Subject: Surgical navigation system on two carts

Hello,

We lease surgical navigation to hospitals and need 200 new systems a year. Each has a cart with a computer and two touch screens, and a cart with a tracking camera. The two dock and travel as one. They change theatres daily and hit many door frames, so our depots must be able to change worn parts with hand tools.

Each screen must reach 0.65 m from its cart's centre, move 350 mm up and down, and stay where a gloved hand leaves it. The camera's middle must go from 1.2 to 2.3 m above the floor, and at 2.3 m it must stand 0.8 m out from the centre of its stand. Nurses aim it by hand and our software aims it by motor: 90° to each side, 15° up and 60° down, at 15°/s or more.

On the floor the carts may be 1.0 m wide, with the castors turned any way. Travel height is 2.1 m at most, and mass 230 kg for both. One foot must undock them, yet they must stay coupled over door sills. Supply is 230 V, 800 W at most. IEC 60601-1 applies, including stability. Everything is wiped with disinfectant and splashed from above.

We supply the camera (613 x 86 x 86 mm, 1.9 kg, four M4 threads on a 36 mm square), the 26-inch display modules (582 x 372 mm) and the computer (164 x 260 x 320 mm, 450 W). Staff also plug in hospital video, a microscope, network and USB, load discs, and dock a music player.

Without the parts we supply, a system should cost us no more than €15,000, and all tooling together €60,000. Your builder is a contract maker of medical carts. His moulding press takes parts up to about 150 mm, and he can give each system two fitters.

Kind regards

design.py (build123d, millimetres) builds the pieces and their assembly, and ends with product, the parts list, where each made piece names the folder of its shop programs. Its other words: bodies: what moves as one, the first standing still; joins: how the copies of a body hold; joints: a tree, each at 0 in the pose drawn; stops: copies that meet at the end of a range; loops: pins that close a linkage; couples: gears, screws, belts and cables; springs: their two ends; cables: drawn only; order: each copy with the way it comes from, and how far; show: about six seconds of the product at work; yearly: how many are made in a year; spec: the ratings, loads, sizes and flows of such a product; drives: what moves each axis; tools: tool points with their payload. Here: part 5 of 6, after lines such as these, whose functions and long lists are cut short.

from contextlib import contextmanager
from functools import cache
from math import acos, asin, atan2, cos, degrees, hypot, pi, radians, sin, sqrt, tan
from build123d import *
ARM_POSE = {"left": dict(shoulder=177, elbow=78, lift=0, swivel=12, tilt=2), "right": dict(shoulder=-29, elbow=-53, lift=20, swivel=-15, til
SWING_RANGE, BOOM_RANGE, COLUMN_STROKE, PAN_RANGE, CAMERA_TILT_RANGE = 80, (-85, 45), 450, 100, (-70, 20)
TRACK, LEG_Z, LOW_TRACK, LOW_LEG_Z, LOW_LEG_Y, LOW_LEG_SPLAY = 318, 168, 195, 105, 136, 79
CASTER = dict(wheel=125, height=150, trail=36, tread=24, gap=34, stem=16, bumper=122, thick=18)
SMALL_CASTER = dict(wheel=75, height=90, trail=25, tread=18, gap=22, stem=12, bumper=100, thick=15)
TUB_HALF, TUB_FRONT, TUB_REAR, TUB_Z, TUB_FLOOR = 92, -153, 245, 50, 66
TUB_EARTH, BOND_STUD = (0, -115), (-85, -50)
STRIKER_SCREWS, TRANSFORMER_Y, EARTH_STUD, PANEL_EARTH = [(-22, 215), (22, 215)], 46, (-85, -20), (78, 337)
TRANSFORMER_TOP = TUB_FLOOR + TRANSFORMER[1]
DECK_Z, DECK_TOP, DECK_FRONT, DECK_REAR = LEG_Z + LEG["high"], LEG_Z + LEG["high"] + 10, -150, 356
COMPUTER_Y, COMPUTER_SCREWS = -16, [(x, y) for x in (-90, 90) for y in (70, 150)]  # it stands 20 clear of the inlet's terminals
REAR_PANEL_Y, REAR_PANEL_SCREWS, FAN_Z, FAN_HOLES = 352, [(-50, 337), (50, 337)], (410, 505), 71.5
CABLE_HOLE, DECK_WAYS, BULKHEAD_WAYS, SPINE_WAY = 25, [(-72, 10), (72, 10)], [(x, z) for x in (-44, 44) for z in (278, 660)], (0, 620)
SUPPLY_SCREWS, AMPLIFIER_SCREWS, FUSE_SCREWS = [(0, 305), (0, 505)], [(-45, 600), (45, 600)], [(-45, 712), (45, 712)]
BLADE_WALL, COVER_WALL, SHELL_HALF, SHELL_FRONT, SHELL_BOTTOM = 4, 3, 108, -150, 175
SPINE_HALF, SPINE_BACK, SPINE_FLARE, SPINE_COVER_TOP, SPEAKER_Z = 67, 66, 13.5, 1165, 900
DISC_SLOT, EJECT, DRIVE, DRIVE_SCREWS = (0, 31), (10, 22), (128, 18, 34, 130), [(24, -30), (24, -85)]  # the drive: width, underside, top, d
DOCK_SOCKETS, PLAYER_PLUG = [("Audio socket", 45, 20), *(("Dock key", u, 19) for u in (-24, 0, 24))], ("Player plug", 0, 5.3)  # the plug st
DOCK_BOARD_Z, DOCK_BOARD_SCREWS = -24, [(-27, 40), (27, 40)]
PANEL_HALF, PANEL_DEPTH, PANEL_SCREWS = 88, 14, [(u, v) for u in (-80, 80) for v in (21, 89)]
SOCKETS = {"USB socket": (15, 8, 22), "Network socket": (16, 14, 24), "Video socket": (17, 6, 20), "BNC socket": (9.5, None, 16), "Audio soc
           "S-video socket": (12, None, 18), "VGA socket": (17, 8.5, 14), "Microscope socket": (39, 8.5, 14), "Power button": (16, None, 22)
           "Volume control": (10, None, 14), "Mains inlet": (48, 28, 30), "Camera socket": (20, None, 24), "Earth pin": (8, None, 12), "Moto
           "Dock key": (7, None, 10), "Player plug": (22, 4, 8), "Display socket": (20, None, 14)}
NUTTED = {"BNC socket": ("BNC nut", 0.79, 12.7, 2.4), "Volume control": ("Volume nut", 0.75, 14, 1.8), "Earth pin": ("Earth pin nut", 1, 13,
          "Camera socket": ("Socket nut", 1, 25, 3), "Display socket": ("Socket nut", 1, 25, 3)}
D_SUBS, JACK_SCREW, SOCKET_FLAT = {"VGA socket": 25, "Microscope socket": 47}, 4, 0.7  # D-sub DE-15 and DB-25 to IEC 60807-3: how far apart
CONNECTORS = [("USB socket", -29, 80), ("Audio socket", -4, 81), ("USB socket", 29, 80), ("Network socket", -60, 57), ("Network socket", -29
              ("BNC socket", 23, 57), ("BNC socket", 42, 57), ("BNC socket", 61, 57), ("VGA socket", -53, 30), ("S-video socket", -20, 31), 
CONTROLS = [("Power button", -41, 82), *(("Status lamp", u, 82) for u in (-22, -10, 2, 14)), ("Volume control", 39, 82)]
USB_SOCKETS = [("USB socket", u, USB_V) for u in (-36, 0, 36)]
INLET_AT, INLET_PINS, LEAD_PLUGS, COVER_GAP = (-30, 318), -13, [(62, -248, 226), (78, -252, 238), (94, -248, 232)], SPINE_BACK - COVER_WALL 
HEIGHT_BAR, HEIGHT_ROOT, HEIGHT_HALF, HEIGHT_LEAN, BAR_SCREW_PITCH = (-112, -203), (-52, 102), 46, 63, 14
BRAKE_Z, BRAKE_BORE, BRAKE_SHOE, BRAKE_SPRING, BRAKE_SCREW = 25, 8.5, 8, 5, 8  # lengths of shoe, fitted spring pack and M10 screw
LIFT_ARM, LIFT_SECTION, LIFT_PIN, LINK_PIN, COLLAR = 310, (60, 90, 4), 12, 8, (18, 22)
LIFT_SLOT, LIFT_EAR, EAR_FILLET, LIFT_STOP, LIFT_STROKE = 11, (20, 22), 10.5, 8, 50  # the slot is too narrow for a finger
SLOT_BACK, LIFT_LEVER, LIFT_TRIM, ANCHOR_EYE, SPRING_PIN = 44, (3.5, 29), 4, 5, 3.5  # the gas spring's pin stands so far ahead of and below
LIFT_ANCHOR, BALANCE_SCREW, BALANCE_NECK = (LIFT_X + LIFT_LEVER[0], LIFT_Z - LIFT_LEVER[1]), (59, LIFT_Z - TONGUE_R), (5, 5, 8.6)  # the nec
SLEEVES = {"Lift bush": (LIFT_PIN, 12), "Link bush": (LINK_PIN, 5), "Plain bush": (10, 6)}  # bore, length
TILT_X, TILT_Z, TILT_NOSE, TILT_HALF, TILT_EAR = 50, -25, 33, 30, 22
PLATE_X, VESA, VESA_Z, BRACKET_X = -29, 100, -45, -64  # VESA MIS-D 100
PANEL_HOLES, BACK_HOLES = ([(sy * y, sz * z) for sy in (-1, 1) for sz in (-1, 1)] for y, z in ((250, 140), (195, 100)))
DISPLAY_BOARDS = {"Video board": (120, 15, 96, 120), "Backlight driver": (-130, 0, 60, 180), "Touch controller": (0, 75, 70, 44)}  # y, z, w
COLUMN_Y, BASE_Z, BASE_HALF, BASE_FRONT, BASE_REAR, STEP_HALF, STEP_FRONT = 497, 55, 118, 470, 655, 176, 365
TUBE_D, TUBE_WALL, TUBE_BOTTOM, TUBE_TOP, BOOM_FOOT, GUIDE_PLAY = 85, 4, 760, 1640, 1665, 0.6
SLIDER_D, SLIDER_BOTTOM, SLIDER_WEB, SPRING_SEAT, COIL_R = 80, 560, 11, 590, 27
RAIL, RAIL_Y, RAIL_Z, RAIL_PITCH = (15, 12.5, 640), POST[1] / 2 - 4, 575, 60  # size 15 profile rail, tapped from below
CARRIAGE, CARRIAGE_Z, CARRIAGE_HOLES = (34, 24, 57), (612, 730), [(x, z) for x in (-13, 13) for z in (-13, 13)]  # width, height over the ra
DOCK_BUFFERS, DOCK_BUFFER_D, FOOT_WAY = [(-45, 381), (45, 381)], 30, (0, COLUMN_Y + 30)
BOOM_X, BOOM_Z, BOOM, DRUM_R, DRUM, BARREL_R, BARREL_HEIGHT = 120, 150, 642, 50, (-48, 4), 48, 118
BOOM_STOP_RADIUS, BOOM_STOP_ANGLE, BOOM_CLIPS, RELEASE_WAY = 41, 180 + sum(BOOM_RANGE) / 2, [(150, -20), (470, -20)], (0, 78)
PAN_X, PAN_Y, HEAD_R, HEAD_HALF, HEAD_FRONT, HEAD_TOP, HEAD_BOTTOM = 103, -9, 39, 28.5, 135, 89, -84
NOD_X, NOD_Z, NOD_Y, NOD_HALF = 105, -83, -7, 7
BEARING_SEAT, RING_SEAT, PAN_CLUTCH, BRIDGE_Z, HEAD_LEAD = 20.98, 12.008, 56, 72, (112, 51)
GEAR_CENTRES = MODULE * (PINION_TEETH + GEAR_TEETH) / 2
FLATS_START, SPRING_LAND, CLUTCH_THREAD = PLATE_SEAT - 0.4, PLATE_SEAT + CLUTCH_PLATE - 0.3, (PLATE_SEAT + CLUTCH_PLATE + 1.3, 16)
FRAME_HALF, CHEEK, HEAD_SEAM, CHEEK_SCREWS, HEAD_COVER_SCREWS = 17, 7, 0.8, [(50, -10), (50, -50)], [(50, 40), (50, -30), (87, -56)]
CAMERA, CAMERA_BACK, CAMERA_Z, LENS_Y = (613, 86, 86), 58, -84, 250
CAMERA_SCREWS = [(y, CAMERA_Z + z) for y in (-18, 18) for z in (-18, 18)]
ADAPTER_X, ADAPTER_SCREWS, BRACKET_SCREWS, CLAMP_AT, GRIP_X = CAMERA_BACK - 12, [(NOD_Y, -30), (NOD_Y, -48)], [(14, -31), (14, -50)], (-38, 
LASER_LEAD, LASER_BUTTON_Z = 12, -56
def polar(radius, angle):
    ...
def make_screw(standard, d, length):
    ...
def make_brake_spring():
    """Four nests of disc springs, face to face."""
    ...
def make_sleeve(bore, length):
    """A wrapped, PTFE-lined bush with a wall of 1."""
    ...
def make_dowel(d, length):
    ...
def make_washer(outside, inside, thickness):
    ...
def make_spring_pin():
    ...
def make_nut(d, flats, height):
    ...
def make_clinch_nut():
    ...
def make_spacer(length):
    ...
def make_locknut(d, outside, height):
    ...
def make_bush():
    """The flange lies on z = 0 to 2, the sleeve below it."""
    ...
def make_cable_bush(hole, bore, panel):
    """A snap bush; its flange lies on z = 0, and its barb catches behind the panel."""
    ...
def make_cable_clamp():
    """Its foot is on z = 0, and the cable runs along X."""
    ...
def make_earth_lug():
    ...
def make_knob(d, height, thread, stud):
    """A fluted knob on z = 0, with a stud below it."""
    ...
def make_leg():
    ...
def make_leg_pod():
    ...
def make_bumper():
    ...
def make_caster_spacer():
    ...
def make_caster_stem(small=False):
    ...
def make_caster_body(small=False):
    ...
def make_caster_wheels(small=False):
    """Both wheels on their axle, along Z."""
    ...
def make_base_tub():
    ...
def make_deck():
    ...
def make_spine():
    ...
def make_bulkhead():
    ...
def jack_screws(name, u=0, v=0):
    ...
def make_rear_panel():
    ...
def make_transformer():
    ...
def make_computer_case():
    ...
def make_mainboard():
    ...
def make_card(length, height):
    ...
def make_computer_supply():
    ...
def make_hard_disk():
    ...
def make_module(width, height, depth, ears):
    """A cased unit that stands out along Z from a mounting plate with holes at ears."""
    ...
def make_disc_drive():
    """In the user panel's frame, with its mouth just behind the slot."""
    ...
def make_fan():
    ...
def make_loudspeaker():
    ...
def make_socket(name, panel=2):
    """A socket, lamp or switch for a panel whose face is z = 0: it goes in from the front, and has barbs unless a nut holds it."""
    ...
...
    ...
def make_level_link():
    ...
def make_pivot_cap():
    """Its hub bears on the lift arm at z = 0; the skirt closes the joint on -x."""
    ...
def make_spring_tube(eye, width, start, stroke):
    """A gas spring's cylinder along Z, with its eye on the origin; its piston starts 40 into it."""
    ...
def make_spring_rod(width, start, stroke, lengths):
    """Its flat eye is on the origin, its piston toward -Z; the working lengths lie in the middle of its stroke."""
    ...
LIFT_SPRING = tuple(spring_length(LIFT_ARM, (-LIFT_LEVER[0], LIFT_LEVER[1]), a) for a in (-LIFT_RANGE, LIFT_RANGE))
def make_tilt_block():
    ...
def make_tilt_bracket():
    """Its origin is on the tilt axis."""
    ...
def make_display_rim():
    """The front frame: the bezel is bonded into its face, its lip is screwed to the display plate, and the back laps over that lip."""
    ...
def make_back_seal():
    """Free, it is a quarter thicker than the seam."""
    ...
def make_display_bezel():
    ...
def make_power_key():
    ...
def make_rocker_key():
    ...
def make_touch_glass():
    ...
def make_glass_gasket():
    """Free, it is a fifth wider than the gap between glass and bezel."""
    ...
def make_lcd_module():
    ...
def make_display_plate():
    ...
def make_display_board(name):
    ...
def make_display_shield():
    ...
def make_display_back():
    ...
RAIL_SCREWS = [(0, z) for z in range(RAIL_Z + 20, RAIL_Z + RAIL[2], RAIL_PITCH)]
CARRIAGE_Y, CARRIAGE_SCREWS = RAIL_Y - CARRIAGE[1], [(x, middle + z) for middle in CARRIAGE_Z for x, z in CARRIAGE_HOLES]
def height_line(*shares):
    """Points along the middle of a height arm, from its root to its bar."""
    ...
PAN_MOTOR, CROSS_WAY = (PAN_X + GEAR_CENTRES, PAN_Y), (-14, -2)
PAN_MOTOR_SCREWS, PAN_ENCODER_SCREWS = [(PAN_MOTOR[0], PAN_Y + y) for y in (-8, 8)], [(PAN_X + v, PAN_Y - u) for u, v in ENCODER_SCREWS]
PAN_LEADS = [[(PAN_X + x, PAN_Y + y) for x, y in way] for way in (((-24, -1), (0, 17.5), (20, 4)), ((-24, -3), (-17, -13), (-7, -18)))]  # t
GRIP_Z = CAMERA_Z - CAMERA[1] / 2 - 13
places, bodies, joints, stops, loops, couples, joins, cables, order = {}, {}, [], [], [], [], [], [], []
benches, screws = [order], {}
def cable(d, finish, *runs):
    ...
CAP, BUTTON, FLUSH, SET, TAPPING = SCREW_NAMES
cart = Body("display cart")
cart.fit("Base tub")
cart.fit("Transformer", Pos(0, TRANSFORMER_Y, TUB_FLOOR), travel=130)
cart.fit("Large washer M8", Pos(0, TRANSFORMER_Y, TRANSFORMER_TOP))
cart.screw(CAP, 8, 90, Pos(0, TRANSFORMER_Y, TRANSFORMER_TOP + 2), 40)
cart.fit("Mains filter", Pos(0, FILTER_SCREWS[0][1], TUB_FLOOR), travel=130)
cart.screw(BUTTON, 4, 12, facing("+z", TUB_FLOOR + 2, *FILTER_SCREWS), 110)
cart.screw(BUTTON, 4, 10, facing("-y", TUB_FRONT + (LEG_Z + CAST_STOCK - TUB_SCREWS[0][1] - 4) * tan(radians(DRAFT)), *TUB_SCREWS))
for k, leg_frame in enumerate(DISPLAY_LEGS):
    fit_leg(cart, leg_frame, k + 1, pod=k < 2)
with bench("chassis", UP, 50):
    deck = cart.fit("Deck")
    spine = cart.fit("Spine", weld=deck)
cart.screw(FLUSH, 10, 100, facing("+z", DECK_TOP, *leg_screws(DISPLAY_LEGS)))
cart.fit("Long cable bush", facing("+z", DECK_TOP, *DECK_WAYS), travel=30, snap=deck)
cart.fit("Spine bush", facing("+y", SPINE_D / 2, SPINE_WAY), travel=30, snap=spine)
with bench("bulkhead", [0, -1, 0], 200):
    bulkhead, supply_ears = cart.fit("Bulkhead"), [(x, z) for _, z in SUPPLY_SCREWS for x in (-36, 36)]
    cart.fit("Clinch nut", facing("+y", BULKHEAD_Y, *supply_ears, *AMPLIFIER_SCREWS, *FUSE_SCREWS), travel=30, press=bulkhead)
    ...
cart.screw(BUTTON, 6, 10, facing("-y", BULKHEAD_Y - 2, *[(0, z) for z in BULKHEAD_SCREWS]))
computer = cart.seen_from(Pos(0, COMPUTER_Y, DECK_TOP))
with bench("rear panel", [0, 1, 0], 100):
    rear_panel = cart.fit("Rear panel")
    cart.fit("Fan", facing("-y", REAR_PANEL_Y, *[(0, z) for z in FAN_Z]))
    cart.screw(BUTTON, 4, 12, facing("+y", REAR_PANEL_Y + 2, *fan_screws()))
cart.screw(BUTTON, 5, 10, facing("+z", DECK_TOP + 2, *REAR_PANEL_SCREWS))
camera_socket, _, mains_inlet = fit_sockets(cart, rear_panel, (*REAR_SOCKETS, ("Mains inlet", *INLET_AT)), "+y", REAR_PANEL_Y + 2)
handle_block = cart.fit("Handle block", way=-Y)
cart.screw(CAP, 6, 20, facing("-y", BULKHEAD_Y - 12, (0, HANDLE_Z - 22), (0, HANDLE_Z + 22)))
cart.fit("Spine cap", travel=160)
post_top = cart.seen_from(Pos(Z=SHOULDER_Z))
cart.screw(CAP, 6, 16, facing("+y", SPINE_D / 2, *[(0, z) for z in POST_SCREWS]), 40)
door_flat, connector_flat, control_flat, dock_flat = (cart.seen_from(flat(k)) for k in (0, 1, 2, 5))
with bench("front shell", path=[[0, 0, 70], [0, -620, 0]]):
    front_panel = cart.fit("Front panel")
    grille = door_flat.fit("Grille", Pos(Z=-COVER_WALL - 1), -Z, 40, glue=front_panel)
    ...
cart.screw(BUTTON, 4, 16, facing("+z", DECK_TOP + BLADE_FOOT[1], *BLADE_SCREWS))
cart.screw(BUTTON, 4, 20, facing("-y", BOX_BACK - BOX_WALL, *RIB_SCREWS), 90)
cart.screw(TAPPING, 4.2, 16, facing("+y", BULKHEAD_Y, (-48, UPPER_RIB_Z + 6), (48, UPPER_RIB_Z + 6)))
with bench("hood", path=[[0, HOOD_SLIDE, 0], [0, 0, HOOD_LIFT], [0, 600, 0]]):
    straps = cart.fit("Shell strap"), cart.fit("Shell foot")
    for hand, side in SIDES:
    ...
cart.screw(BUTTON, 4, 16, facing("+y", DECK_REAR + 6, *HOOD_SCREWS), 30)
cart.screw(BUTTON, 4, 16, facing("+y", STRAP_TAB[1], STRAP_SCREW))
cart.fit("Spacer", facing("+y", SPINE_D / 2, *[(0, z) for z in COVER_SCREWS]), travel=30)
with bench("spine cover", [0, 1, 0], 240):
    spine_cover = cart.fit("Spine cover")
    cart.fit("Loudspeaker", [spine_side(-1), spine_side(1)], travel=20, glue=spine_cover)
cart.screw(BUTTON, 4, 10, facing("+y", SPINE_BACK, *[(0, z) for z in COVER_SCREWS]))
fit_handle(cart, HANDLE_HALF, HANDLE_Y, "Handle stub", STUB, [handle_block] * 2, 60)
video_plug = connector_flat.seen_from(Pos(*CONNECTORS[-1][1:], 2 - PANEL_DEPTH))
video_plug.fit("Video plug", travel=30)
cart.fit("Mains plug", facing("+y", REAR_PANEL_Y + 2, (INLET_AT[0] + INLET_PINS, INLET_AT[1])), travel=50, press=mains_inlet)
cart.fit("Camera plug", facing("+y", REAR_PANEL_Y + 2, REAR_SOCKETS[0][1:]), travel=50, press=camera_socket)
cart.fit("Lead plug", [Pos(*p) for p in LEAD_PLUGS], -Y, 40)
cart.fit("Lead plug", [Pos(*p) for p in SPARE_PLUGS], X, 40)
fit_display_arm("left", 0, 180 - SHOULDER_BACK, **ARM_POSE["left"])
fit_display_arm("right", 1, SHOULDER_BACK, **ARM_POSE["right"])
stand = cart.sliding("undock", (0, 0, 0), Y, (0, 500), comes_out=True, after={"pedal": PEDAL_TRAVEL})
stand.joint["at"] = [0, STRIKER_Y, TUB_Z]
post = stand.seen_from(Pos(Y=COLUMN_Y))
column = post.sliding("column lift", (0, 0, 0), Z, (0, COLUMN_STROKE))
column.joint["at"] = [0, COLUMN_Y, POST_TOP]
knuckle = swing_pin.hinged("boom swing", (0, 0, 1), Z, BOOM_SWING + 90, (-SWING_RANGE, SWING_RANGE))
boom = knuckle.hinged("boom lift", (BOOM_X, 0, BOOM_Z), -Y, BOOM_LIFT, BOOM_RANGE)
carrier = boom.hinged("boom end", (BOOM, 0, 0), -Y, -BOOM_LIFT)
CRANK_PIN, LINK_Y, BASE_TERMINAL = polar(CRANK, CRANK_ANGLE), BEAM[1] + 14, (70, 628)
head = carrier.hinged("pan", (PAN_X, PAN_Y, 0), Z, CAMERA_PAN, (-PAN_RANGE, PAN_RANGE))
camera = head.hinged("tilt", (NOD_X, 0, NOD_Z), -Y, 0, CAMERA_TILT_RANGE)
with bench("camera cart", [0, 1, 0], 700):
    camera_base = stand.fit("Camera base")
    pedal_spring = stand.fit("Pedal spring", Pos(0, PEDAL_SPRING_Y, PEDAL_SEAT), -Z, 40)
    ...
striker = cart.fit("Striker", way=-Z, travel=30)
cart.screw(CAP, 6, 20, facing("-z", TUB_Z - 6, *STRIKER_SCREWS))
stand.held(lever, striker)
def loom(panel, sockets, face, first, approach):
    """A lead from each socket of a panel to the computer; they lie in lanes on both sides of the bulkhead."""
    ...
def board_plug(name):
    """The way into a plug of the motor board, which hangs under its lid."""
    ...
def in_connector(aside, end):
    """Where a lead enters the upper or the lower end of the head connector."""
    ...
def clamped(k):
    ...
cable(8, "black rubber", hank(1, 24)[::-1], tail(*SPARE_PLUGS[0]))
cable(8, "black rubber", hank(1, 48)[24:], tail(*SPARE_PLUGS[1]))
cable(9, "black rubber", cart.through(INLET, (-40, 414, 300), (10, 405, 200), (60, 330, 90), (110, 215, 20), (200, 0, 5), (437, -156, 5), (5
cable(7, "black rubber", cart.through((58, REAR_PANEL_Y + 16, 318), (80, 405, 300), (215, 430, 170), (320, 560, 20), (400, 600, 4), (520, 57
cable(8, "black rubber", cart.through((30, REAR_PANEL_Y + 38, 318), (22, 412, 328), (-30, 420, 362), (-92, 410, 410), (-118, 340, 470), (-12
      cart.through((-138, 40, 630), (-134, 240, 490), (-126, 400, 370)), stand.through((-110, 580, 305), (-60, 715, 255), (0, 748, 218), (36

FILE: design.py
cable(6, "grey rubber", cart.through((INLET_AT[0], 324, 318), (-38, 314, 310), (-66, 314, 288), (-90, 310, 272), (-94, 280, 268), (-94, 200, 268), (-94, 120, 268), (-92, 50, 270), (-74, 14, 262), (-70, 10, 240), (-66, 22, 190),
                                     (-50, 90, 162), (-24, 142, 136), (-20, 150, TUB_FLOOR + 35)))
cable(6, "grey rubber", cart.through((20, 150, TUB_FLOOR + 35), (22, 146, 135), (24, 122, 160), (26, 98, TRANSFORMER_TOP)))
cable(6, "grey rubber", cart.through((50, 20, TRANSFORMER_TOP), (66, 10, 180), (72, 10, 250), (56, -10, 276), (44, -40, 278), (42, -62, 284), (40, -66, 315)))
cable(6, "grey rubber", cart.through((55, 40, TRANSFORMER_TOP), (72, 18, 190), (74, 16, 255), (68, 24, 282), (60, COMPUTER_Y + 60, 290)))
cable(3, "green rubber", cart.through((INLET_AT[0] - 12, 324, 312), (-50, 318, 302), (-76, 320, 275), (-94, 318, 263), (-97, 280, 261), (-97, 200, 261), (-97, 120, 261), (-98, 40, 260), (-100, 8, 256), (EARTH_STUD[0] - 11, EARTH_STUD[1] + 11, DECK_TOP + 3)))
cable(3, "green rubber", cart.through((BOND_STUD[0] + 11, BOND_STUD[1] + 11, DECK_TOP + 3), (-70, -28, 258), (-71, -10, 263), (-72, 3, 255), (-72, 3, 230), (-60, -15, 196), (-20, -60, 178),
                                      (TUB_EARTH[0], TUB_EARTH[1] + 16, LEG_Z + 3)))
cable(3, "green rubber", cart.through((PANEL_EARTH[0] - 16, PANEL_EARTH[1], DECK_TOP + 5), (54, 334, 266), (54, 328, 300), (58, 332, 316), (58, REAR_PANEL_Y - 10, 318)))
cable(5, "grey rubber", cart.through((-30, -66, 495), (-56, -62, 560), (-60, -64, 650), (-50, -62, 692), (-35, -60, 702)))
cable(5, "grey rubber", cart.through((-35, -52, 724), (-56, -52, 712), (-54, -54, 676), (-44, -40, 660), (-50, 20, 640), (-40, 80, DECK_TOP + 320)))
cable(4, "grey rubber", cart.through((0, -56, FUSE_SCREWS[0][1] - 20), (0, -56, AMPLIFIER_SCREWS[0][1] + 40)))
cable(4, "grey rubber", cart.through((-36, -56, 630), (-50, -62, 648), (-48, -46, 665), (-48, -24, 665), (-56, 20, 648), (-32, 80, DECK_TOP + 320)))
cable(5, "grey rubber", control_flat.through((40, 26, -COVER_WALL - 2.5 - DRIVE[3]), (41, 28, -150)), cart.through((42, -44, 658), (43, -24, 658), (50, 20, 640), (36, 80, DECK_TOP + 320)))
cable(4, "grey rubber", dock_flat.through((25, 13, -28), (28, 2, -28)), cart.through((34, -70, 930), (30, -70, 810), (36, -66, 760), (66, -60, 718), (68, -58, 690), (62, -56, 650), (36, -54, 620)))
cable(4, "grey rubber", dock_flat.through((14, 13, -28), (17, 2, -30)), cart.through((32, -62, 940), (34, -62, 900), (24, -64, 810), (16, -58, FUSE_SCREWS[0][1] + 20)))
cable(3, "grey rubber", dock_flat.through((45, 20, -15.5), (42, 22, -21), (35, 24, -21), (30, 24, DOCK_BOARD_Z)))
cable(3, "grey rubber", dock_flat.seen_from(DOCK_RAMP).through((7, -8, PLAYER_PLUG[2]), (8, -13, 1)), dock_flat.through((9, 26, DOCK_BOARD_Z)))
for _, u, v in DOCK_SOCKETS[1:]:
    for finish, aside in (("red rubber", -1), ("black rubber", 1)):
        cable(1.2, finish, dock_flat.seen_from(Pos(X=aside)).through((u, v, -9.5), (0.9 * u, v - 2, -17), (0.9 * u, v, DOCK_BOARD_Z)))
loom(connector_flat, CONNECTORS, 2 - PANEL_DEPTH, 0, lambda side, u, v, back: [(u + 4 * side, v, back - 22)])
loom(control_flat, CONTROLS + USB_SOCKETS, -COVER_WALL, 8, lambda side, u, v, back: [(u + 10 * side, v + 8, back - 12), (70 * side, v + 4, back - 16), (82 * side, 24, -42)])
cable(6, "grey rubber", cart.through((30, REAR_PANEL_Y - 22, 318), (30, COMPUTER_Y + 320, 318)))
for side in (-1, 1):
    cable(4, "grey rubber", cart.through((side * 28, -60, 640), (side * 38, -56, 657), (side * 43, -42, 666), (side * 44, -26, 668), (side * 46, -14, 700), (side * 45, -12, SPEAKER_Z - 60), (side * 47, -16, SPEAKER_Z)))
    cable(4, "grey rubber", cart.through((40, 338, FAN_Z[side > 0]), (54, 332, FAN_Z[side > 0]), (60, COMPUTER_Y + 320, FAN_Z[side > 0])))

TERMINAL, CONTROL_TOP = (*BASE_TERMINAL, LEG_Z - 12), BASE_Z + 56
cable(6, "grey rubber", stand.through((40, 635, 205), (62, 616, 202), (77, 602, 180), (77, 601, 156), (68, 598, 130), (58, 596, CONTROL_TOP)))
cable(4, "grey rubber", stand.through((36, 635, 205), (20, 618, 208), (-20, 620, 208), (-35, 643, 205)))
cable(4, "grey rubber", stand.through((-45, 643, 205), (-30, 608, 198), (50, 604, 196), (67, 603, 180), (67, 603, 156), (48, 594, 134), *board_plug("supply")[::-1]))
cable(4, "grey rubber", stand.through(*board_plug("link"), (-10, 615, CONTROL_TOP)))
for plug in ("motors", "encoders"):
    cable(4, "grey rubber", stand.through(*board_plug(plug), (58, 626, 136), TERMINAL))
cable(5, "grey rubber", stand.through((60, 622, CONTROL_TOP), (68, 630, 134), TERMINAL))
COIL = [(*polar(COIL_R, 90 + 45 * k), 300 + 3.5 * k) for k in range(61)]  # its turns round the gas spring's rod stretch with the column
cable(7, "grey rubber", stand.through((76, 628, LEG_Z - 12), (78, 618, 138), (72, 600, 138), (71, 595, 158), (71, 595, 178), (40, 560, 205), (*FOOT_WAY, 228), (*FOOT_WAY, 260)), post.through(*COIL[:31]),
      column.through(*COIL[31:], *[(0, -COIL_R, z) for z in (SLIDER_BOTTOM - 15, SLIDER_BOTTOM + 40, TUBE_BOTTOM + 50)], (0, -24, 1200), (3, 0, TUBE_TOP - 60), (3, 0, BOOM_FOOT + 50)),
      knuckle.through((5, -5, 105), (20, -20, 132), (52, -30, BOOM_Z - 9), (72, -30, BOOM_Z - 5), (BOOM_X - 12, -30, BOOM_Z - 2), (BOOM_X, -12, BOOM_Z), (BOOM_X, 40, BOOM_Z)), boom.through((10, 53, -8), (30, 52, -16), (70, 34, -20), *clamped(0), (stud[0] - 50, 38, -22), (stud[0], 43, -22), (stud[0] + 50, 38, -22), *clamped(1), (BOOM - 70, 34, -20), (BOOM - 30, 52, -16), (BOOM - 10, 53, -8)),
      carrier.through((0, 40, 0), (0, 4, 0), (9, -11, -2), (24, *CROSS_WAY), (34, -22, 1), (32, -34, 0), in_connector(0, 1)))
# The head's lead crosses the pan joint on its axis, under the shaft, so that panning never pulls it; it runs on to the terminals in a loose bow
cable(7, "grey rubber", carrier.through(in_connector(6, -1), (37, -31, -43), (41, -16, -45), (54, PAN_Y, -45), (68, PAN_Y, -46), (PAN_X - 26, PAN_Y, -56), (PAN_X - 18, PAN_Y, -70)),
      head.through((0, 0, -76), (30, 0, -75), (60, 0, -70), (72, 4, -48), (80, 10, -24), (68, 10, 0), (82, 2, 24), (70, 0, 40)))
# The release button pulls the column's gas spring open through a Bowden cable
cable(4, "grey rubber", knuckle.through(*[(HEIGHT_BAR[0], y, HEIGHT_BAR[1] + up) for y, up in ((HEIGHT_HALF - 12, 0), (0, 0), (14 - HEIGHT_HALF, 0), (3 - HEIGHT_HALF, 4), (-2.5 - HEIGHT_HALF, 15))],
                                        *[(x, -HEIGHT_HALF - 2.5, z) for x, z in height_line(*[k / 10 for k in range(9, 1, -1)])], (-72, -40, 64), (-74, -21, 74), (-66, -5, 78), (-48, *RELEASE_WAY), (-26, *RELEASE_WAY), (-10, 0, 72)),
      column.through((-5, 0, BOOM_FOOT + 40), (-5, 0, TUBE_TOP - 60), (0, 0, 1240), (0, 0, SPRING_SEAT + COLUMN_STROKE + 102)))
for lane, way, end in zip((1, -1), PAN_LEADS, ([(PAN_MOTOR[0], PAN_Y, -40), (*PAN_MOTOR, -27)], [(PAN_X - 5, PAN_Y - 18, -51)])):
    groove = [tuple(Edge.make_three_point_arc(*way).position_at(k / 6))[:2] for k in range(1, 7)]
    cable(4, "grey rubber", carrier.through(in_connector(-4 - 3 * lane, -1), (31 - 3 * lane, -28, -39), (39 - 2 * lane, PAN_Y - 5 + 4 * lane, -36), (54, PAN_Y + 5 * lane, -35),
                                            (PAN_X - 28, PAN_Y + 6 * lane, -38), *[(*p, 2.5 - DRUM_R) for p in groove], *end))  # sheathed: two cores to the motor, three to the encoder
cable(4, "grey rubber", head.through((70, -4, 44), (92, -8, 42), (NOD_X, -9, NOD_Z + GEAR_CENTRES + 83)))
for x in (-2, 0, 2):
    cable(1.6, "grey rubber", head.through((70, 6, 44 + x), (90, 12, 36 + x), (NOD_X + x, 20, 0), *[(NOD_X + x, FRAME_HALF + CHEEK + 1.2, NOD_Z + z) for z in (45, 30, 10)]))
cable(6, "black rubber", head.through((70, 0, 48), (100, -2, 52), *[(HEAD_LEAD[0], y, HEAD_LEAD[1]) for y in (-20, -34)], (116, -62, 26), (122, -82, -40), (130, -86, -120)), bar.through((-24, -78, -2), (2, -75, 0)))
for finish, y in (("red rubber", -0.8), ("black rubber", 0.8)):
    cable(1.2, finish, camera.through(*[(GRIP_X + x, y, GRIP_Z + z) for x, z in ((-8, LASER_BUTTON_Z), (4, LASER_BUTTON_Z + 6), (LASER_LEAD, -34), (LASER_LEAD, 0), (LASER_LEAD, 18), (LASER_LEAD - 2, 30))]))
cable(12, "yellow rubber", video_plug.through((0, 0, 52), (12, -4, 78)), cart.through((92, -296, 540), (76, -270, 470)))
cable(14, "black rubber", cart.through((76, -270, 470), (74, -254, 400)))
cable(12, "yellow rubber", cart.through((74, -254, 400), (76, -250, 330)))
for x, y, z in LEAD_PLUGS:
    cable(6, "yellow rubber", cart.through((76, -250, 332), ((76 + x) / 2, y, 280), (x, y, z)))


# Pieces

ALUMINIUM, SHEET, CAST, STEEL, BRIGHT, PRINTED, ACETAL = "aluminium 6061-T6", "aluminium 5052-H32", "aluminium A356", "mild steel S235", "steel C45", "PA12", "acetal (POM)"
STRONG, TOUGH = "structural steel S355", "alloy steel 42CrMo4"  # the latter is bought quenched and tempered
WHITE, PLASTIC, YELLOW_GLOSS, GREY, BLACK, ZINC = "white paint", "white plastic", "#f5b400 plastic", "#43464d paint", "black paint", "zinc steel"
MADE = {
    (CAST, GREY): ["Leg", "Low leg"],
    ("cast iron", BLACK): ["Base tub", "Camera base"],
    (ACETAL, "#43464d plastic"): ["Bumper", "Small bumper"],
    (ACETAL, PLASTIC): ["Guide cap", "Shoulder cap"],
    (ACETAL, "black plastic"): ["Friction disc", "Camera grip", "Shoulder grommet"],
    (PRINTED, GREY): ["Pedal pad"],
    ("ABS", "#43464d plastic"): ["Leg pod"],
    ("ABS", GREY): ["Base cover"],
    ("ABS", WHITE): ["Spine cap", "Spring cover", "Left head cover", "Right head cover"],
    (PRINTED, BLACK): ["Door pocket"],
    (PRINTED, WHITE): ["Panel frame", "Player dock", "Boom cap"],
    ("ABS", PLASTIC): ["Left blade", "Right blade", "Left shell", "Right shell", "Front panel", "Spine cover", "Door", "Lower rib", "Upper rib", "Top rib", "Storage box", "Drive cradle",
                       "Shell foot", "Left blade foot", "Right blade foot", "Display bezel", "Display back", "Boom cover", "Knuckle cap", "Pivot cap"],
    ("PETG", PLASTIC): ["Shell strap"],
    ("ABS", YELLOW_GLOSS): ["Side inset", "Display rim"],
    (STEEL, WHITE): ["Deck", "Spine"],
    (STEEL, ZINC): ["Striker", "Column foot", "Pedal clevis"],
    (STRONG, ZINC): ["Pressure plate", "Pedal lever", "Level link", "Boom link"],
    (STRONG, WHITE): ["Tilt bracket"],
    ("wear steel 450 HB", "blackened steel"): ["Stop ring"],
    ("steel DC01", ZINC): ["Bulkhead", "Base lid"],
    ("steel DC01", WHITE): ["Rear panel"],
    (SHEET, "light grey paint"): ["Grille"],
    (BRIGHT, ZINC): ["Caster spacer", "Small caster spacer", "Shoulder spacer", "Lift pin", "Spring anchor", "Balance screw", "Spring stud", "Pan shaft", "Tilt shaft"],
    (BRIGHT, WHITE): ["Clamp collar"],
    (TOUGH, ZINC): ["Pivot pin", "Crank"],
    ("case-hardening steel 16MnCr5", "blackened steel"): ["Boom axle"],
    (TOUGH, WHITE): ["Shoulder post"],
    (TOUGH, "steel"): ["Gear", "Pinion"],
    ("spring steel", "steel"): ["Pedal spring"],
    ("brass C360", "brass"): ["Brake shoe"],
    ("stainless steel 304", "steel"): ["Brake plate"],
    (SHEET, WHITE): ["Connector panel", "User panel", "USB plate", "Arm cover", "Bay cover", "Camera bracket"],
    (SHEET, "aluminium"): ["Display plate", "Display shield"],
    (ALUMINIUM, WHITE): ["Handle block", "Handle seat", "Handle stub", "Long handle stub", "Handle arm", "Cable hook", "Inner arm", "Riser", "Knuckle", "Lift arm", "Tilt block", "Post", "Inner tube",
                         "Column head", "Boom knuckle", "Height arm", "Release arm", "Boom beam", "Head carrier", "Tilt arm", "Camera adapter"],
    (ALUMINIUM, BLACK): ["Handle bar", "Height bar"],
    (ALUMINIUM, "aluminium"): ["Head spine", "Head bridge", "Head cheek", "Pinion bridge", "Slider"],
    ("FR4", "green plastic"): ["Motor board"],
}
# Screws of the arms, boom and head, and the clutch nuts, go in with thread locker, which is not listed as a join
STANDARD = {**screws, **{name: name.upper().replace("X", "x") for name in places if name.startswith("Standoff")},
            "Clinch nut": "CLINCH M4", "Lock nut M8": "ISO7040 M8", "Lock nut M10": "ISO7040 M10", "E-clip 8": "DIN6799 8", "Magnet": "MAGNET 6x2", "Buffer": "FOOT 10x3", "Thin nut M14": "ISO4035 M14x1"}


def thread(d, start, end, male=False, pitch=None):
    return {"male": male, "d": d, "pitch": pitch or {3: 0.5, 4: 0.7, 5: 0.8, 6: 1, 8: 1.25, 10: 1.5, 12: 1.75, 16: 2}[d], "from": list(start), "to": list(end)}


def unit(name, material, finish, grams, *threads):
    return {"bought": name, "material": material, "finish": finish, "grams": grams, **({"threads": list(threads)} if threads else {})}


def caster(prefix, sizes, grams):
    name, top = f"twin-wheel swivel castor {sizes['wheel']} mm with brake, stem M{sizes['stem']}", sizes["height"] + sizes["thick"]
    return {f"{prefix} stem": unit(name, "steel", ZINC, 0.15 * grams, thread(sizes["stem"], (0, 0, top - 5), (0, 0, top + sizes["stem"] + 3), True)),
            f"{prefix} body": unit(name, "PA6", "#6c6f75 plastic", 0.35 * grams), f"{prefix} wheels": unit(name, "PA6", "#4b4d52 plastic", 0.5 * grams)}


def gas_spring(piece, name, grams, *threads):
    return {f"{piece} tube": unit(name, "steel", BLACK, 0.7 * grams, *threads[:1]), f"{piece} rod": unit(name, "steel", "chrome", 0.3 * grams, *threads[1:])}


COMPUTER, TRACKER, BEARING = "medical workstation computer 230 V 450 W", "infrared stereo tracking camera 24 V 20 W", "flanged sealed ball bearing F6801-2RS 12x21x5"
PAN_UNIT = "DC motor with planetary gearbox, 22 mm, ball-bearing 6 mm shaft, 24 V 6 W, 157:1, 1.8 N m"
TILT_UNIT = "DC motor with self-locking worm and spur gearbox, 32 x 46 mm, 6 mm shaft, 24 V 10 W, 189:1, 2 N m"
GUIDE_UNIT = "profile rail guide size 15, 640 long, tapped from below, with two preloaded ball carriages"
HINGE, ROD_FOOT = "friction torque hinge 136 mm, 0.8 N m", DECK_TOP - SPRING_SEAT
SOCKET_FINISHES = {"Power button": "#c8281e plastic", "Status lamp": "#5fae4a plastic", "BNC socket": "nickel", "Earth pin": "nickel", "VGA socket": "nickel", "Microscope socket": "nickel", "Dock key": "light grey plastic"}
SOCKET_NAMES = {"Mains inlet": "IEC C14 inlet with two fuses 6.3 A, two-pole switch and insulating boot", "Motor switch": "rocker switch 24 V 6 A", "Power button": "push button 24 V 1 A",
                "Status lamp": "LED indicator 24 V", "Volume control": "panel potentiometer 10 k", "Dock key": "push button 5 V 50 mA", "Player plug": "30-pin dock connector for a music player",
                "Display socket": "sealed socket for display power, video and touch", "VGA socket": "D-sub DE-15 socket (VGA)", "Microscope socket": "D-sub DB-25 socket",
                "Earth pin": "equipotential pin DIN 42801, 6 mm"}


def socket_unit(name):
    (width, height, depth), text, finish = SOCKETS[name], SOCKET_NAMES.get(name, name), SOCKET_FINISHES.get(name, "black plastic")
    grams = round(width * (height or width) * depth / 600, 1)
    if name in D_SUBS:
        return unit(f"{text} with tapped inserts M3", "steel", finish, 2 * grams, *[thread(3, (*p, -2), (*p, -7)) for p in jack_screws(name)])
    if name in NUTTED:
        span = (-2, NUTTED[name][3]) if name == "Volume control" else (0, -depth)
        return unit(f"{text}, with a threaded bush for a panel nut", "brass", finish, 2 * grams, thread(width, *[(0, 0, z) for z in span], True, NUTTED[name][1]))
    return unit(f"snap-in {text}", "PA6", finish, grams)


BOUGHT = {
    **caster("Caster", CASTER, 1300), **caster("Small caster", SMALL_CASTER, 500),
    **{name: unit(f"hardened dowel pin ISO 8734 {name[6:].replace('x', ' m6 x ')}", "bearing steel", "steel", round(0.0062 * int(name[6]) ** 2 * int(name[8:]), 1)) for name in places if name.startswith("Dowel")},
    "Dowel 8x35": unit("hardened pull-out dowel pin ISO 8735 8 m6 x 35, tapped M5", "bearing steel", "steel", 12, thread(5, (0, 0, 35), (0, 0, 25))),
    **{name: unit(f"PTFE-lined wrapped bush {bore} x {bore + 2} x {length}", "steel", "steel", round(0.025 * (bore + 1) * length, 1)) for name, (bore, length) in SLEEVES.items()},
    "Brake spring": unit("pack of 12 disc springs DIN 2093 A 8 x 4.2 x 0.4, nested in threes, free 5.6, 630 N at 5", "spring steel", "blackened steel", 1.4),
    "Guide rail": unit(GUIDE_UNIT, "steel", "steel", 900, *[thread(5, (0, RAIL_Y, z), (0, RAIL_Y - 8, z)) for _, z in RAIL_SCREWS]),
    "Guide carriage": unit(GUIDE_UNIT, "steel", "steel", 170, *[thread(4, (x, CARRIAGE_Y, z), (x, CARRIAGE_Y + 6.5, z)) for x, z in CARRIAGE_HOLES]),
    **gas_spring("Lift spring", "gas spring 10/22, 1250 N, stroke 50, with eyes", 330),  # 1330 N at mid-stroke, on a lever of 25 to 33 mm, balances 11 to 14.4 kg at 310 mm
    **gas_spring("Boom spring", "friction gas spring 10/22, 1230 N, stroke 80, with eyes", 380),  # 1340 N with the boom level, on a 40 mm lever, balances 8.5 kg at 642 mm
    **gas_spring("Column spring", "lockable gas spring 10/28, 210 N, stroke 450, with cable release", 1300, thread(16, (0, 0, 0), (0, 0, -32), True), thread(8, (0, 0, ROD_FOOT), (0, 0, ROD_FOOT - 20), True)),
    **{name: socket_unit(name) for name in SOCKETS},
    **{nut: unit(f"panel nut {SOCKETS[name][0]} x {pitch}, {flats} across flats", "brass", "nickel", round(0.003 * flats ** 2 * thick, 1), thread(SOCKETS[name][0], (0, 0, 0), (0, 0, thick), pitch=pitch))
       for name, (nut, pitch, flats, thick) in NUTTED.items()},
    "Jack screw": unit("D-sub jack screw M3 x 6", "brass", "nickel", 0.8, thread(3, (0, 0, 0), (0, 0, -6), True), thread(3, (0, 0, JACK_SCREW), (0, 0, 0.7))),
    "Dock board": unit("music player dock board, 24 V in, 5 V 1 A for charging, with line output and inputs for three keys and an audio socket", "FR4", "green plastic", 16),
    "Transformer": unit("medical toroidal isolation transformer 230 V 1 kVA with thermal cut-out", "copper", "black plastic", 7800),
    "Mains filter": unit("medical mains filter with inrush limiter 230 V 6 A", "steel", "tin", 200),
    "Fuse module": unit("24 V distribution module with five electronic fuses, 1 to 4 A", "PA6", "grey plastic", 90),
    "Computer case": unit(COMPUTER, "steel", ZINC, 3000), "Mainboard": unit(COMPUTER, "FR4", "green plastic", 1800), "Computer supply": unit(COMPUTER, "steel", ZINC, 2200),
    "Hard disk": unit(COMPUTER, "aluminium", "aluminium", 650), "Graphics card": unit(COMPUTER, "FR4", "green plastic", 700), "Capture card": unit(COMPUTER, "FR4", "green plastic", 200),
    "Power supply": unit("medical power supply 230 V to 24 V 12 A", "aluminium", "aluminium", 1100),
    "Amplifier": unit("stereo amplifier 24 V 2 x 10 W", "aluminium", "aluminium", 220),
    "Disc drive": unit("slot-in DVD drive 5 V 5 W", "steel", ZINC, 200, *[thread(3, (side * DRIVE[0] / 2, *p), (side * (DRIVE[0] / 2 - 5), *p)) for side in (-1, 1) for p in DRIVE_SCREWS]),
    "Camera control unit": unit("tracking camera control unit 24 V 25 W", "aluminium", "aluminium", 600),
    "Fan": unit("fan 80 x 25, 24 V 2 W", "PBT", "black plastic", 85, *[thread(4, (x, y, 0), (x, y, 25)) for x in (-FAN_HOLES / 2, FAN_HOLES / 2) for y in (-FAN_HOLES / 2, FAN_HOLES / 2)]),
    "Loudspeaker": unit("loudspeaker 50 mm 8 ohm 10 W", "steel", "black plastic", 70),
    "Volume knob": unit("push-on knob 30 mm", "ABS", PLASTIC, 8),
    "Video plug": unit("D-sub plug of the video breakout lead, with thumb screws M3", "zinc", "nickel", 70,
                       *[thread(3, (*p, JACK_SCREW), (*p, JACK_SCREW - 2.7), True) for p in jack_screws("Microscope socket")]),
    "Mains plug": unit("locking IEC C13 plug of the mains cord, with strain relief", "PVC", "black plastic", 35), "Camera plug": unit("latching plug of the camera cable, with cord grip", "brass", "nickel", 40),
    "Glass gasket": unit("silicone edge gasket 1.8 x 3 for the touch sensor", "silicone", "black rubber", 9),
    "Back seal": unit("self-adhesive EPDM sealing strip 3 x 1", "rubber EPDM", "black rubber", 7),
    "Lower head seal": unit("self-adhesive EPDM sealing strip 2 x 1, 170 long", "rubber EPDM", "black rubber", 0.4),
    "Upper head seal": unit("self-adhesive EPDM sealing strip 2 x 1, 350 long", "rubber EPDM", "black rubber", 0.8),
    "Display plug": unit("latching plug of the display cable, with cord grip", "brass", "nickel", 40),
    "Power key": unit("self-adhesive capacitive touch key 13 mm with LED, 5 V", "PET", PLASTIC, 0.3), "Rocker key": unit("self-adhesive capacitive plus and minus key 30 x 11, 5 V", "PET", PLASTIC, 0.5),
    "Laser button": unit("press-in push button 10 mm, 5 V 50 mA", "PA6", "black plastic", 2),
    "Lead plug": unit("BNC plug", "brass", "nickel", 18),
    "Door hinge leaf": unit(HINGE, "stainless steel", "steel", 28), "Door hinge flap": unit(HINGE, "stainless steel", "steel", 28),
    "Spacer": unit("hexagon spacer M4 x 25, male and female", "brass", "nickel", 8, thread(4, (0, 0, 0), (0, 0, -7), True), thread(4, (0, 0, COVER_GAP), (0, 0, COVER_GAP - 10))),
    "Bush": unit("PTFE-lined flanged bush 35 x 39 x 16", "steel", "steel", 34),
    "Needle bearing": unit("sealed drawn cup needle roller bearing HK 3512, 35 x 42 x 12, static rating 20 kN", "bearing steel", "steel", 27),
    "Thrust washer": unit("PTFE-lined thrust washer 35.2 x 47 x 2", "steel", "steel", 11),
    "Locknut M30": unit("self-locking shaft nut KMK 6, M30 x 1.5", "steel", "steel", 52, thread(30, (0, 0, 0), (0, 0, 9), pitch=1.5)),
    "Friction screw": unit("self-locking button screw ISO 7380 M5 x 16 with nylon locking patch", "steel", ZINC, 2.9, thread(5, (0, 0, 0), (0, 0, -16), True)),
    "Friction spring": unit("pair of disc springs DIN 2093 15 x 5.2 x 0.7, in series, free 2.5, 780 N at 1.7", "spring steel", "blackened steel", 1.7),  # 680 N reach the discs: 3.2 N m of drag at each of an arm's two pivots
    "Spring pin": unit("slotted spring pin ISO 8752 3.5 x 40", "spring steel", "blackened steel", 2),
    "Head connector": unit("keyed, latching crimp plug and socket, 16 ways at 3 mm, 5 A, with self-adhesive holder", "PBT", "black plastic", 9),
    "Weld nut M10": unit("hexagon weld nut DIN 929 M10", "steel", WHITE, 9, thread(10, (0, 0, 0), (0, 0, 8))),
    "Dock buffer": unit("rubber buffer 30 x 20, stud M8 x 10", "rubber", "black rubber", 28, thread(8, (0, 0, 0), (0, 0, 10), True)),
    "Large washer M8": unit("large washer ISO 7093 M8", "steel", ZINC, 6), "Heavy washer M5": unit("heavy washer DIN 7349 M5", "steel", ZINC, 2.4),
    "Toothed washer M5": unit("toothed lock washer DIN 6798 M5", "spring steel", ZINC, 0.3), "Earth lug": unit("crimp ring terminal M5, earth lug", "copper", "tin", 1.5),
    "Cable bush": unit("snap bushing (grommet) 25 mm for a 2 mm panel", "PA6", "black plastic", 1.5), "Long cable bush": unit("snap bushing (grommet) 25 mm for a 10 mm panel", "PA6", "black plastic", 2.5),
    "Spine bush": unit("snap bushing (grommet) 25 mm for an 8.5 mm panel", "PA6", "black plastic", 2.3),
    "Cord grip": unit("snap-in cord grip grommet 9 mm for 6 mm cable", "PA6", "black plastic", 0.4),
    "Cable clamp": unit("self-adhesive cable clamp for 7 mm cable", "PA6", "grey plastic", 1.2),
    "Terminal block": unit("self-adhesive terminal block, 16 ways, 4 A", "PA6", "grey plastic", 8),
    "Circlip 28": unit("circlip DIN 471 28 x 1.5", "spring steel", "blackened steel", 3) | {"flexible": True},
    "Tilt washer": unit("friction washer 44 x 10.5 x 2", "phenolic laminate", "black plastic", 4),
    "Clutch washer": unit("friction washer 32 x 15.1 x 0.5", "phenolic laminate", "black plastic", 0.4),
    "Disc spring": unit("pair of disc springs DIN 2093 C 28 x 14.2 x 0.8, nested, free 2.6, 1360 N at 2.1", "spring steel", "blackened steel", 5.7),
    "Lock knob": unit("fluted knob 30 mm, stud M6 x 25 with brass tip", "PA6", "#43464d plastic", 16, thread(6, (0, 0, 0), (0, 0, -25), True)),
    "Clamp knob": unit("fluted knob 24 mm, stud M6 x 12", "PA6", PLASTIC, 10, thread(6, (0, 0, 0), (0, 0, -12), True)),
    "Tilt knob": unit("star knob 50 mm, steel stud M10 x 100", "steel", "#43464d plastic", 105, thread(10, (0, 0, 0), (0, 0, -100), True)),
    "Release button": unit("cable release button M8 for lockable gas springs", "steel", "black plastic", 25, thread(8, (0, 0, 0), (0, 0, -22), True)),
    "LCD module": unit("LCD module 26 inch, 1920 x 1200, 24 V 55 W", "glass", "black plastic", 3900, *[thread(4, (PLATE_X, *p), (PLATE_X + 8, *p)) for p in PANEL_HOLES]),
    "Touch glass": unit("touch sensor glass 26 inch", "glass", "#0c0d0f plastic", 1400),
    **{name: unit(f"{name.lower()} for the LCD module, 24 V", "FR4", "green plastic", round(width * height / 80)) for name, (_, _, width, height) in DISPLAY_BOARDS.items()},
    "Bearing outer ring": unit(BEARING, "bearing steel", "steel", 4), "Bearing inner ring": unit(BEARING, "bearing steel", "steel", 3),
    "Pan motor": unit(PAN_UNIT, "steel", "steel", 125, *[thread(3, (0, y - PAN_Y, 0), (0, y - PAN_Y, -7)) for _, y in PAN_MOTOR_SCREWS]), "Pan motor shaft": unit(PAN_UNIT, "steel", "steel", 6),
    "Tilt motor": unit(TILT_UNIT, "steel", "steel", 160, *[thread(3, (x, 3, -16), (x, 3, -9)) for x in (-7, 7)]), "Tilt motor shaft": unit(TILT_UNIT, "steel", "steel", 4),
    "Encoder ring": unit("magnetic encoder ring 26 mm", "steel", "blackened steel", 11), "Encoder head": unit("absolute magnetic encoder read head 5 V, PWM output", "FR4", "black plastic", 1),
    "Angle sensor": unit("magnetic angle sensor board 5 V, PWM output", "FR4", "green plastic", 2),
    "Camera housing": unit(TRACKER, "PC-ABS", PLASTIC, 600, *[thread(4, (0, y, z - CAMERA_Z), (9, y, z - CAMERA_Z)) for y, z in CAMERA_SCREWS]), "Camera fascia": unit(TRACKER, "PC-ABS", YELLOW_GLOSS, 90),
    "Camera window": unit(TRACKER, "PC", "#0c0d0f plastic", 15), "Camera lens": unit(TRACKER, "glass", "#25262b plastic", 160), "Optical beam": unit(TRACKER, "aluminium", "aluminium", 750),
    "Camera board": unit(TRACKER, "FR4", "green plastic", 110),
}
THREADED = {**{name: {"threads": [thread(14, *[(0, 0, seat + z) for z in CLUTCH_THREAD], True, 1)]} for name, seat in (("Pan shaft", PAN_CLUTCH), ("Tilt shaft", NOD_Y + NOD_HALF))},
            "Balance screw": {"threads": [thread(6, (0, 0, 13.5), (0, 0, 32), True)]},
            "Spring anchor": {"threads": [thread(6, *[(BALANCE_SCREW[0], 0, BALANCE_SCREW[1] + LIFT_TRIM + z) for z in (12, 34)])]}}
MAIN_AXES = ["column lift", "boom swing", "boom lift", "pan", "tilt", *(f"{hand} {axis}" for hand in ARM_POSE for axis in ARM_POSE[hand])]
SHOW = [(280, 0, 20, 0, -15, 0, 0, 25, 0, 0, 0, 0, -30, 0, 0), (280, 45, 20, -70, -35, -20, 0, 25, 35, 0, 25, 0, -30, -35, 0), (280, 45, 10, 35, -20, -20, -20, 25, 35, 12, 25, 20, -30, -35, 12),
        (280, 0, 10, 0, 0, 0, 0, 0, 0, 0, 0, 0, 0, 0, 0), (0,) * len(MAIN_AXES)]

if __name__ == "__main__":
    assembly = Compound(children=[
        *[at * make_base_tub() for at in places["Base tub"]],  # Base tub
        *[at * make_transformer() for at in places["Transformer"]],  # Transformer
        *[at * make_washer(24, 8.4, 2) for at in places["Large washer M8"]],  # Large washer M8
        *[at * make_screw(CAP, 8, 90) for at in places["Cap screw M8x90"]],  # Cap screw M8x90
        *[at * make_module(56, 44, 35, ((34, 0), (-34, 0))) for at in places["Mains filter"]],  # Mains filter
        *[at * make_leg() for at in places["Leg"]],  # Leg
        *[at * make_caster_spacer() for at in places["Caster spacer"]],  # Caster spacer
        *[at * make_bumper() for at in places["Bumper"]],  # Bumper
        *[at * make_leg_pod() for at in places["Leg pod"]],  # Leg pod
        *[at * make_screw(CAP, 5, 16) for at in places["Cap screw M5x16"]],  # Cap screw M5x16
        *[at * make_caster_stem() for at in places["Caster stem"]],  # Caster stem
        *[at * make_caster_body() for at in places["Caster body"]],  # Caster body
        *[at * make_caster_wheels() for at in places["Caster wheels"]],  # Caster wheels
        *[at * make_deck() for at in places["Deck"]],  # Deck
        *[at * make_spine() for at in places["Spine"]],  # Spine
        *[at * make_screw(FLUSH, 10, 100) for at in places["Flush screw M10x100"]],  # Flush screw M10x100
        *[at * make_cable_bush(CABLE_HOLE, 21, 10) for at in places["Long cable bush"]],  # Long cable bush
        *[at * make_cable_bush(CABLE_HOLE, 21, 8.5) for at in places["Spine bush"]],  # Spine bush
        *[at * make_washer(10, 5.3, 0.6) for at in places["Toothed washer M5"]],  # Toothed washer M5
        *[at * make_earth_lug() for at in places["Earth lug"]],  # Earth lug
        *[at * make_screw(BUTTON, 5, 10) for at in places["Button screw M5x10"]],  # Button screw M5x10
        *[at * make_bulkhead() for at in places["Bulkhead"]],  # Bulkhead
        *[at * make_clinch_nut() for at in places["Clinch nut"]],  # Clinch nut
        *[at * make_cable_bush(CABLE_HOLE, 21, 2) for at in places["Cable bush"]],  # Cable bush
        *[at * make_module(100, 180, 45, ((36, 100), (-36, 100), (36, -100), (-36, -100))) for at in places["Power supply"]],  # Power supply
        *[at * make_screw(BUTTON, 4, 8) for at in places["Button screw M4x8"]],  # Button screw M4x8
        *[at * make_module(72, 80, 28, ((45, 0), (-45, 0))) for at in places["Amplifier"]],  # Amplifier
        *[at * make_module(70, 40, 30, ((45, 0), (-45, 0))) for at in places["Fuse module"]],  # Fuse module
        *[at * make_disc_drive() for at in places["Disc drive"]],  # Disc drive
        *[at * make_screw(BUTTON, 6, 10) for at in places["Button screw M6x10"]],  # Button screw M6x10
        *[at * make_computer_case() for at in places["Computer case"]],  # Computer case

        *[at * make_mainboard() for at in places["Mainboard"]],  # Mainboard
        *[at * make_computer_supply() for at in places["Computer supply"]],  # Computer supply
        *[at * make_hard_disk() for at in places["Hard disk"]],  # Hard disk
        *[at * make_card(230, 34) for at in places["Graphics card"]],  # Graphics card
        *[at * make_card(160, 12) for at in places["Capture card"]],  # Capture card
        *[at * make_rear_panel() for at in places["Rear panel"]],  # Rear panel
        *[at * make_fan() for at in places["Fan"]],  # Fan
        *[at * make_screw(BUTTON, 4, 12) for at in places["Button screw M4x12"]],  # Button screw M4x12
        *[at * make_socket("Camera socket") for at in places["Camera socket"]],  # Camera socket
        *[at * make_socket("Earth pin") for at in places["Earth pin"]],  # Earth pin
        *[at * make_socket_nut("Earth pin") for at in places["Earth pin nut"]],  # Earth pin nut
        *[at * make_socket_nut("Camera socket") for at in places["Socket nut"]],  # Socket nut
        *[at * make_socket("Mains inlet") for at in places["Mains inlet"]],  # Mains inlet
        *[at * make_handle_block() for at in places["Handle block"]],  # Handle block
        *[at * make_screw(CAP, 6, 20) for at in places["Cap screw M6x20"]],  # Cap screw M6x20
        *[at * make_spine_cap() for at in places["Spine cap"]],  # Spine cap
        *[at * make_shoulder_post() for at in places["Shoulder post"]],  # Shoulder post
        *[at * make_shoulder_grommet() for at in places["Shoulder grommet"]],  # Shoulder grommet
        *[at * make_screw(CAP, 6, 16) for at in places["Cap screw M6x16"]],  # Cap screw M6x16
        *[at * make_left_shell() for at in places["Left shell"]],  # Left shell
        *[at * make_side_inset() for at in places["Side inset"]],  # Side inset
        *[at * make_shell_strap() for at in places["Shell strap"]],  # Shell strap
        *[at * make_shell_foot() for at in places["Shell foot"]],  # Shell foot
        *[at * make_right_shell() for at in places["Right shell"]],  # Right shell
        *[at * make_front_panel() for at in places["Front panel"]],  # Front panel
        *[at * make_grille() for at in places["Grille"]],  # Grille
        *[at * make_hinge_leaf() for at in places["Door hinge leaf"]],  # Door hinge leaf
        *[at * make_hinge_leaf(True) for at in places["Door hinge flap"]],  # Door hinge flap
        *[at * make_panel_frame() for at in places["Panel frame"]],  # Panel frame
        *[at * make_connector_panel() for at in places["Connector panel"]],  # Connector panel
        *[at * make_screw(TAPPING, 2.9, 9.5) for at in places["Tapping screw 2.9x9.5"]],  # Tapping screw 2.9x9.5
        *[at * make_socket("USB socket") for at in places["USB socket"]],  # USB socket
        *[at * make_socket("Audio socket") for at in places["Audio socket"]],  # Audio socket
        *[at * make_socket("Network socket") for at in places["Network socket"]],  # Network socket
        *[at * make_socket("Video socket") for at in places["Video socket"]],  # Video socket
        *[at * make_socket("BNC socket") for at in places["BNC socket"]],  # BNC socket
        *[at * make_d_sub("VGA socket") for at in places["VGA socket"]],  # VGA socket
        *[at * make_socket("S-video socket") for at in places["S-video socket"]],  # S-video socket
        *[at * make_d_sub("Microscope socket") for at in places["Microscope socket"]],  # Microscope socket
        *[at * make_jack_screw() for at in places["Jack screw"]],  # Jack screw
        *[at * make_socket_nut("BNC socket") for at in places["BNC nut"]],  # BNC nut
        *[at * make_user_panel() for at in places["User panel"]],  # User panel
        *[at * make_usb_plate() for at in places["USB plate"]],  # USB plate
        *[at * make_socket("Power button") for at in places["Power button"]],  # Power button
        *[at * make_socket("Status lamp") for at in places["Status lamp"]],  # Status lamp
        *[at * make_volume_control() for at in places["Volume control"]],  # Volume control
        *[at * make_socket_nut("Volume control") for at in places["Volume nut"]],  # Volume nut
        *[at * make_volume_knob() for at in places["Volume knob"]],  # Volume knob
        *[at * make_player_dock() for at in places["Player dock"]],  # Player dock
        *[at * make_socket("Dock key") for at in places["Dock key"]],  # Dock key
        *[at * make_socket("Player plug") for at in places["Player plug"]],  # Player plug
        *[at * make_dock_board() for at in places["Dock board"]],  # Dock board
        *[at * make_drive_cradle() for at in places["Drive cradle"]],  # Drive cradle
        *[at * make_storage_box() for at in places["Storage box"]],  # Storage box
        *[at * make_top_rib() for at in places["Top rib"]],  # Top rib
        *[at * make_upper_rib() for at in places["Upper rib"]],  # Upper rib
        *[at * make_right_blade() for at in places["Right blade"]],  # Right blade
        *[at * make_lower_rib() for at in places["Lower rib"]],  # Lower rib
        *[at * make_left_blade() for at in places["Left blade"]],  # Left blade
        *[at * make_left_blade_foot() for at in places["Left blade foot"]],  # Left blade foot
        *[at * make_right_blade_foot() for at in places["Right blade foot"]],  # Right blade foot
        *[at * make_screw(BUTTON, 4, 16) for at in places["Button screw M4x16"]],  # Button screw M4x16
        *[at * make_screw(BUTTON, 4, 20) for at in places["Button screw M4x20"]],  # Button screw M4x20
        *[at * make_screw(TAPPING, 4.2, 16) for at in places["Tapping screw 4.2x16"]],  # Tapping screw 4.2x16
        *[at * make_door() for at in places["Door"]],  # Door
        *[at * make_door_pocket() for at in places["Door pocket"]],  # Door pocket
        *[at * make_spacer(COVER_GAP) for at in places["Spacer"]],  # Spacer
        *[at * make_spine_cover() for at in places["Spine cover"]],  # Spine cover
        *[at * make_loudspeaker() for at in places["Loudspeaker"]],  # Loudspeaker
        *[at * make_screw(BUTTON, 4, 10) for at in places["Button screw M4x10"]],  # Button screw M4x10
        *[at * make_dowel(5, 16) for at in places["Dowel 5x16"]],  # Dowel 5x16
        *[at * make_handle_stub() for at in places["Handle stub"]],  # Handle stub
        *[at * make_handle_arm() for at in places["Handle arm"]],  # Handle arm
        *[at * make_dowel(5, 24) for at in places["Dowel 5x24"]],  # Dowel 5x24
        *[at * make_cable_hook() for at in places["Cable hook"]],  # Cable hook
        *[at * make_screw(CAP, 8, 60) for at in places["Cap screw M8x60"]],  # Cap screw M8x60
        *[at * make_handle_bar() for at in places["Handle bar"]],  # Handle bar
        *[at * make_screw(BUTTON, 8, 25) for at in places["Button screw M8x25"]],  # Button screw M8x25
        *[at * make_video_plug() for at in places["Video plug"]],  # Video plug
        *[at * make_mains_plug() for at in places["Mains plug"]],  # Mains plug
        *[at * make_camera_plug() for at in places["Camera plug"]],  # Camera plug
        *[at * make_lead_plug() for at in places["Lead plug"]],  # Lead plug
        *[at * make_inner_arm() for at in places["Inner arm"]],  # Inner arm
        *[at * make_bush() for at in places["Bush"]],  # Bush
        *[at * make_dowel(8, 22) for at in places["Dowel 8x22"]],  # Dowel 8x22
        *[at * make_screw(BUTTON, 6, 12) for at in places["Button screw M6x12"]],  # Button screw M6x12
        *[at * make_riser() for at in places["Riser"]],  # Riser
        *[at * make_pivot_pin() for at in places["Pivot pin"]],  # Pivot pin
        *[at * make_dowel(6, 14) for at in places["Dowel 6x14"]],  # Dowel 6x14
        *[at * make_screw(CAP, 6, 80) for at in places["Cap screw M6x80"]],  # Cap screw M6x80
        *[at * make_cable_clamp() for at in places["Cable clamp"]],  # Cable clamp
        *[at * make_arm_cover() for at in places["Arm cover"]],  # Arm cover
        *[at * make_screw(FLUSH, 3, 8) for at in places["Flush screw M3x8"]],  # Flush screw M3x8
        *[at * make_stop_ring() for at in places["Stop ring"]],  # Stop ring
        *[at * make_brake_shoe() for at in places["Brake shoe"]],  # Brake shoe
        *[at * make_brake_spring() for at in places["Brake spring"]],  # Brake spring
        *[at * make_screw(SET, 10, BRAKE_SCREW) for at in places["Set screw M10x8"]],  # Set screw M10x8
        *[at * make_shoulder_spacer() for at in places["Shoulder spacer"]],  # Shoulder spacer
        *[at * make_knuckle() for at in places["Knuckle"]],  # Knuckle
        *[at * make_sleeve(*SLEEVES["Lift bush"]) for at in places["Lift bush"]],  # Lift bush
        *[at * make_spring_tube(LIFT_PIN, LIFT_SLOT - 0.4, 70, LIFT_STROKE) for at in places["Lift spring tube"]],  # Lift spring tube
        *[at * make_spring_rod(ANCHOR_EYE, 70, LIFT_STROKE, LIFT_SPRING) for at in places["Lift spring rod"]],  # Lift spring rod
        *[at * make_spring_anchor() for at in places["Spring anchor"]],  # Spring anchor
        *[at * make_dowel(LINK_PIN, 10) for at in places["Dowel 8x10"]],  # Dowel 8x10
        *[at * make_balance_screw() for at in places["Balance screw"]],  # Balance screw
        *[at * make_spring_pin() for at in places["Spring pin"]],  # Spring pin
        *[at * make_dowel(LIFT_STOP, 24) for at in places["Dowel 8x24"]],  # Dowel 8x24
        *[at * make_dowel(8, 50) for at in places["Dowel 8x50"]],  # Dowel 8x50
        *[at * make_level_link() for at in places["Level link"]],  # Level link
        *[at * make_sleeve(*SLEEVES["Link bush"]) for at in places["Link bush"]],  # Link bush
        *[at * make_lift_arm() for at in places["Lift arm"]],  # Lift arm
        *[at * make_friction_disc() for at in places["Friction disc"]],  # Friction disc
        *[at * make_lift_pin() for at in places["Lift pin"]],  # Lift pin
        *[at * make_pivot_cap() for at in places["Pivot cap"]],  # Pivot cap
        *[at * make_clamp_collar() for at in places["Clamp collar"]],  # Clamp collar
        *[at * make_friction_spring() for at in places["Friction spring"]],  # Friction spring
        *[at * make_screw(BUTTON, 5, 16) for at in places["Friction screw"]],  # Friction screw
        *[at * make_locknut(30, 45, 9) for at in places["Locknut M30"]],  # Locknut M30
        *[at * make_knuckle_cap() for at in places["Knuckle cap"]],  # Knuckle cap
        *[at * make_screw(FLUSH, 3, 12) for at in places["Flush screw M3x12"]],  # Flush screw M3x12
        *[at * make_knob(30, 16, 6, 25) for at in places["Lock knob"]],  # Lock knob
        *[at * make_tilt_block() for at in places["Tilt block"]],  # Tilt block
        *[at * make_lcd_module() for at in places["LCD module"]],  # LCD module
        *[at * make_display_plate() for at in places["Display plate"]],  # Display plate
        *[at * make_washer(7.1, 4, 35) for at in places["Standoff M4x35"]],  # Standoff M4x35
        *[at * make_washer(7.1, 4, 30) for at in places["Standoff M4x30"]],  # Standoff M4x30
        *[at * make_display_board("Video board") for at in places["Video board"]],  # Video board
        *[at * make_screw(BUTTON, 2.5, 8) for at in places["Button screw M2.5x8"]],  # Button screw M2.5x8
        *[at * make_display_board("Backlight driver") for at in places["Backlight driver"]],  # Backlight driver
        *[at * make_display_board("Touch controller") for at in places["Touch controller"]],  # Touch controller
        *[at * make_display_shield() for at in places["Display shield"]],  # Display shield
        *[at * make_screw(BUTTON, 2.5, 4) for at in places["Button screw M2.5x4"]],  # Button screw M2.5x4
        *[at * make_touch_glass() for at in places["Touch glass"]],  # Touch glass
        *[at * make_glass_gasket() for at in places["Glass gasket"]],  # Glass gasket
        *[at * make_display_bezel() for at in places["Display bezel"]],  # Display bezel
        *[at * make_power_key() for at in places["Power key"]],  # Power key
        *[at * make_rocker_key() for at in places["Rocker key"]],  # Rocker key
        *[at * make_display_rim() for at in places["Display rim"]],  # Display rim
        *[at * make_back_seal() for at in places["Back seal"]],  # Back seal
        *[at * make_screw(TAPPING, 2.9, 13) for at in places["Tapping screw 2.9x13"]],  # Tapping screw 2.9x13
        *[at * make_display_back() for at in places["Display back"]],  # Display back
        *[at * make_socket("Display socket", COVER_WALL) for at in places["Display socket"]],  # Display socket
        *[at * make_camera_plug() for at in places["Display plug"]],  # Display plug
        *[at * make_screw(FLUSH, 4, 10) for at in places["Flush screw M4x10"]],  # Flush screw M4x10
        *[at * make_tilt_bracket() for at in places["Tilt bracket"]],  # Tilt bracket
        *[at * make_nut(10, 17, 8) for at in places["Weld nut M10"]],  # Weld nut M10
        *[at * make_washer(2 * TILT_EAR, 10.5, 2) for at in places["Tilt washer"]],  # Tilt washer
        *[at * make_knob(50, 32, 10, 100) for at in places["Tilt knob"]],  # Tilt knob
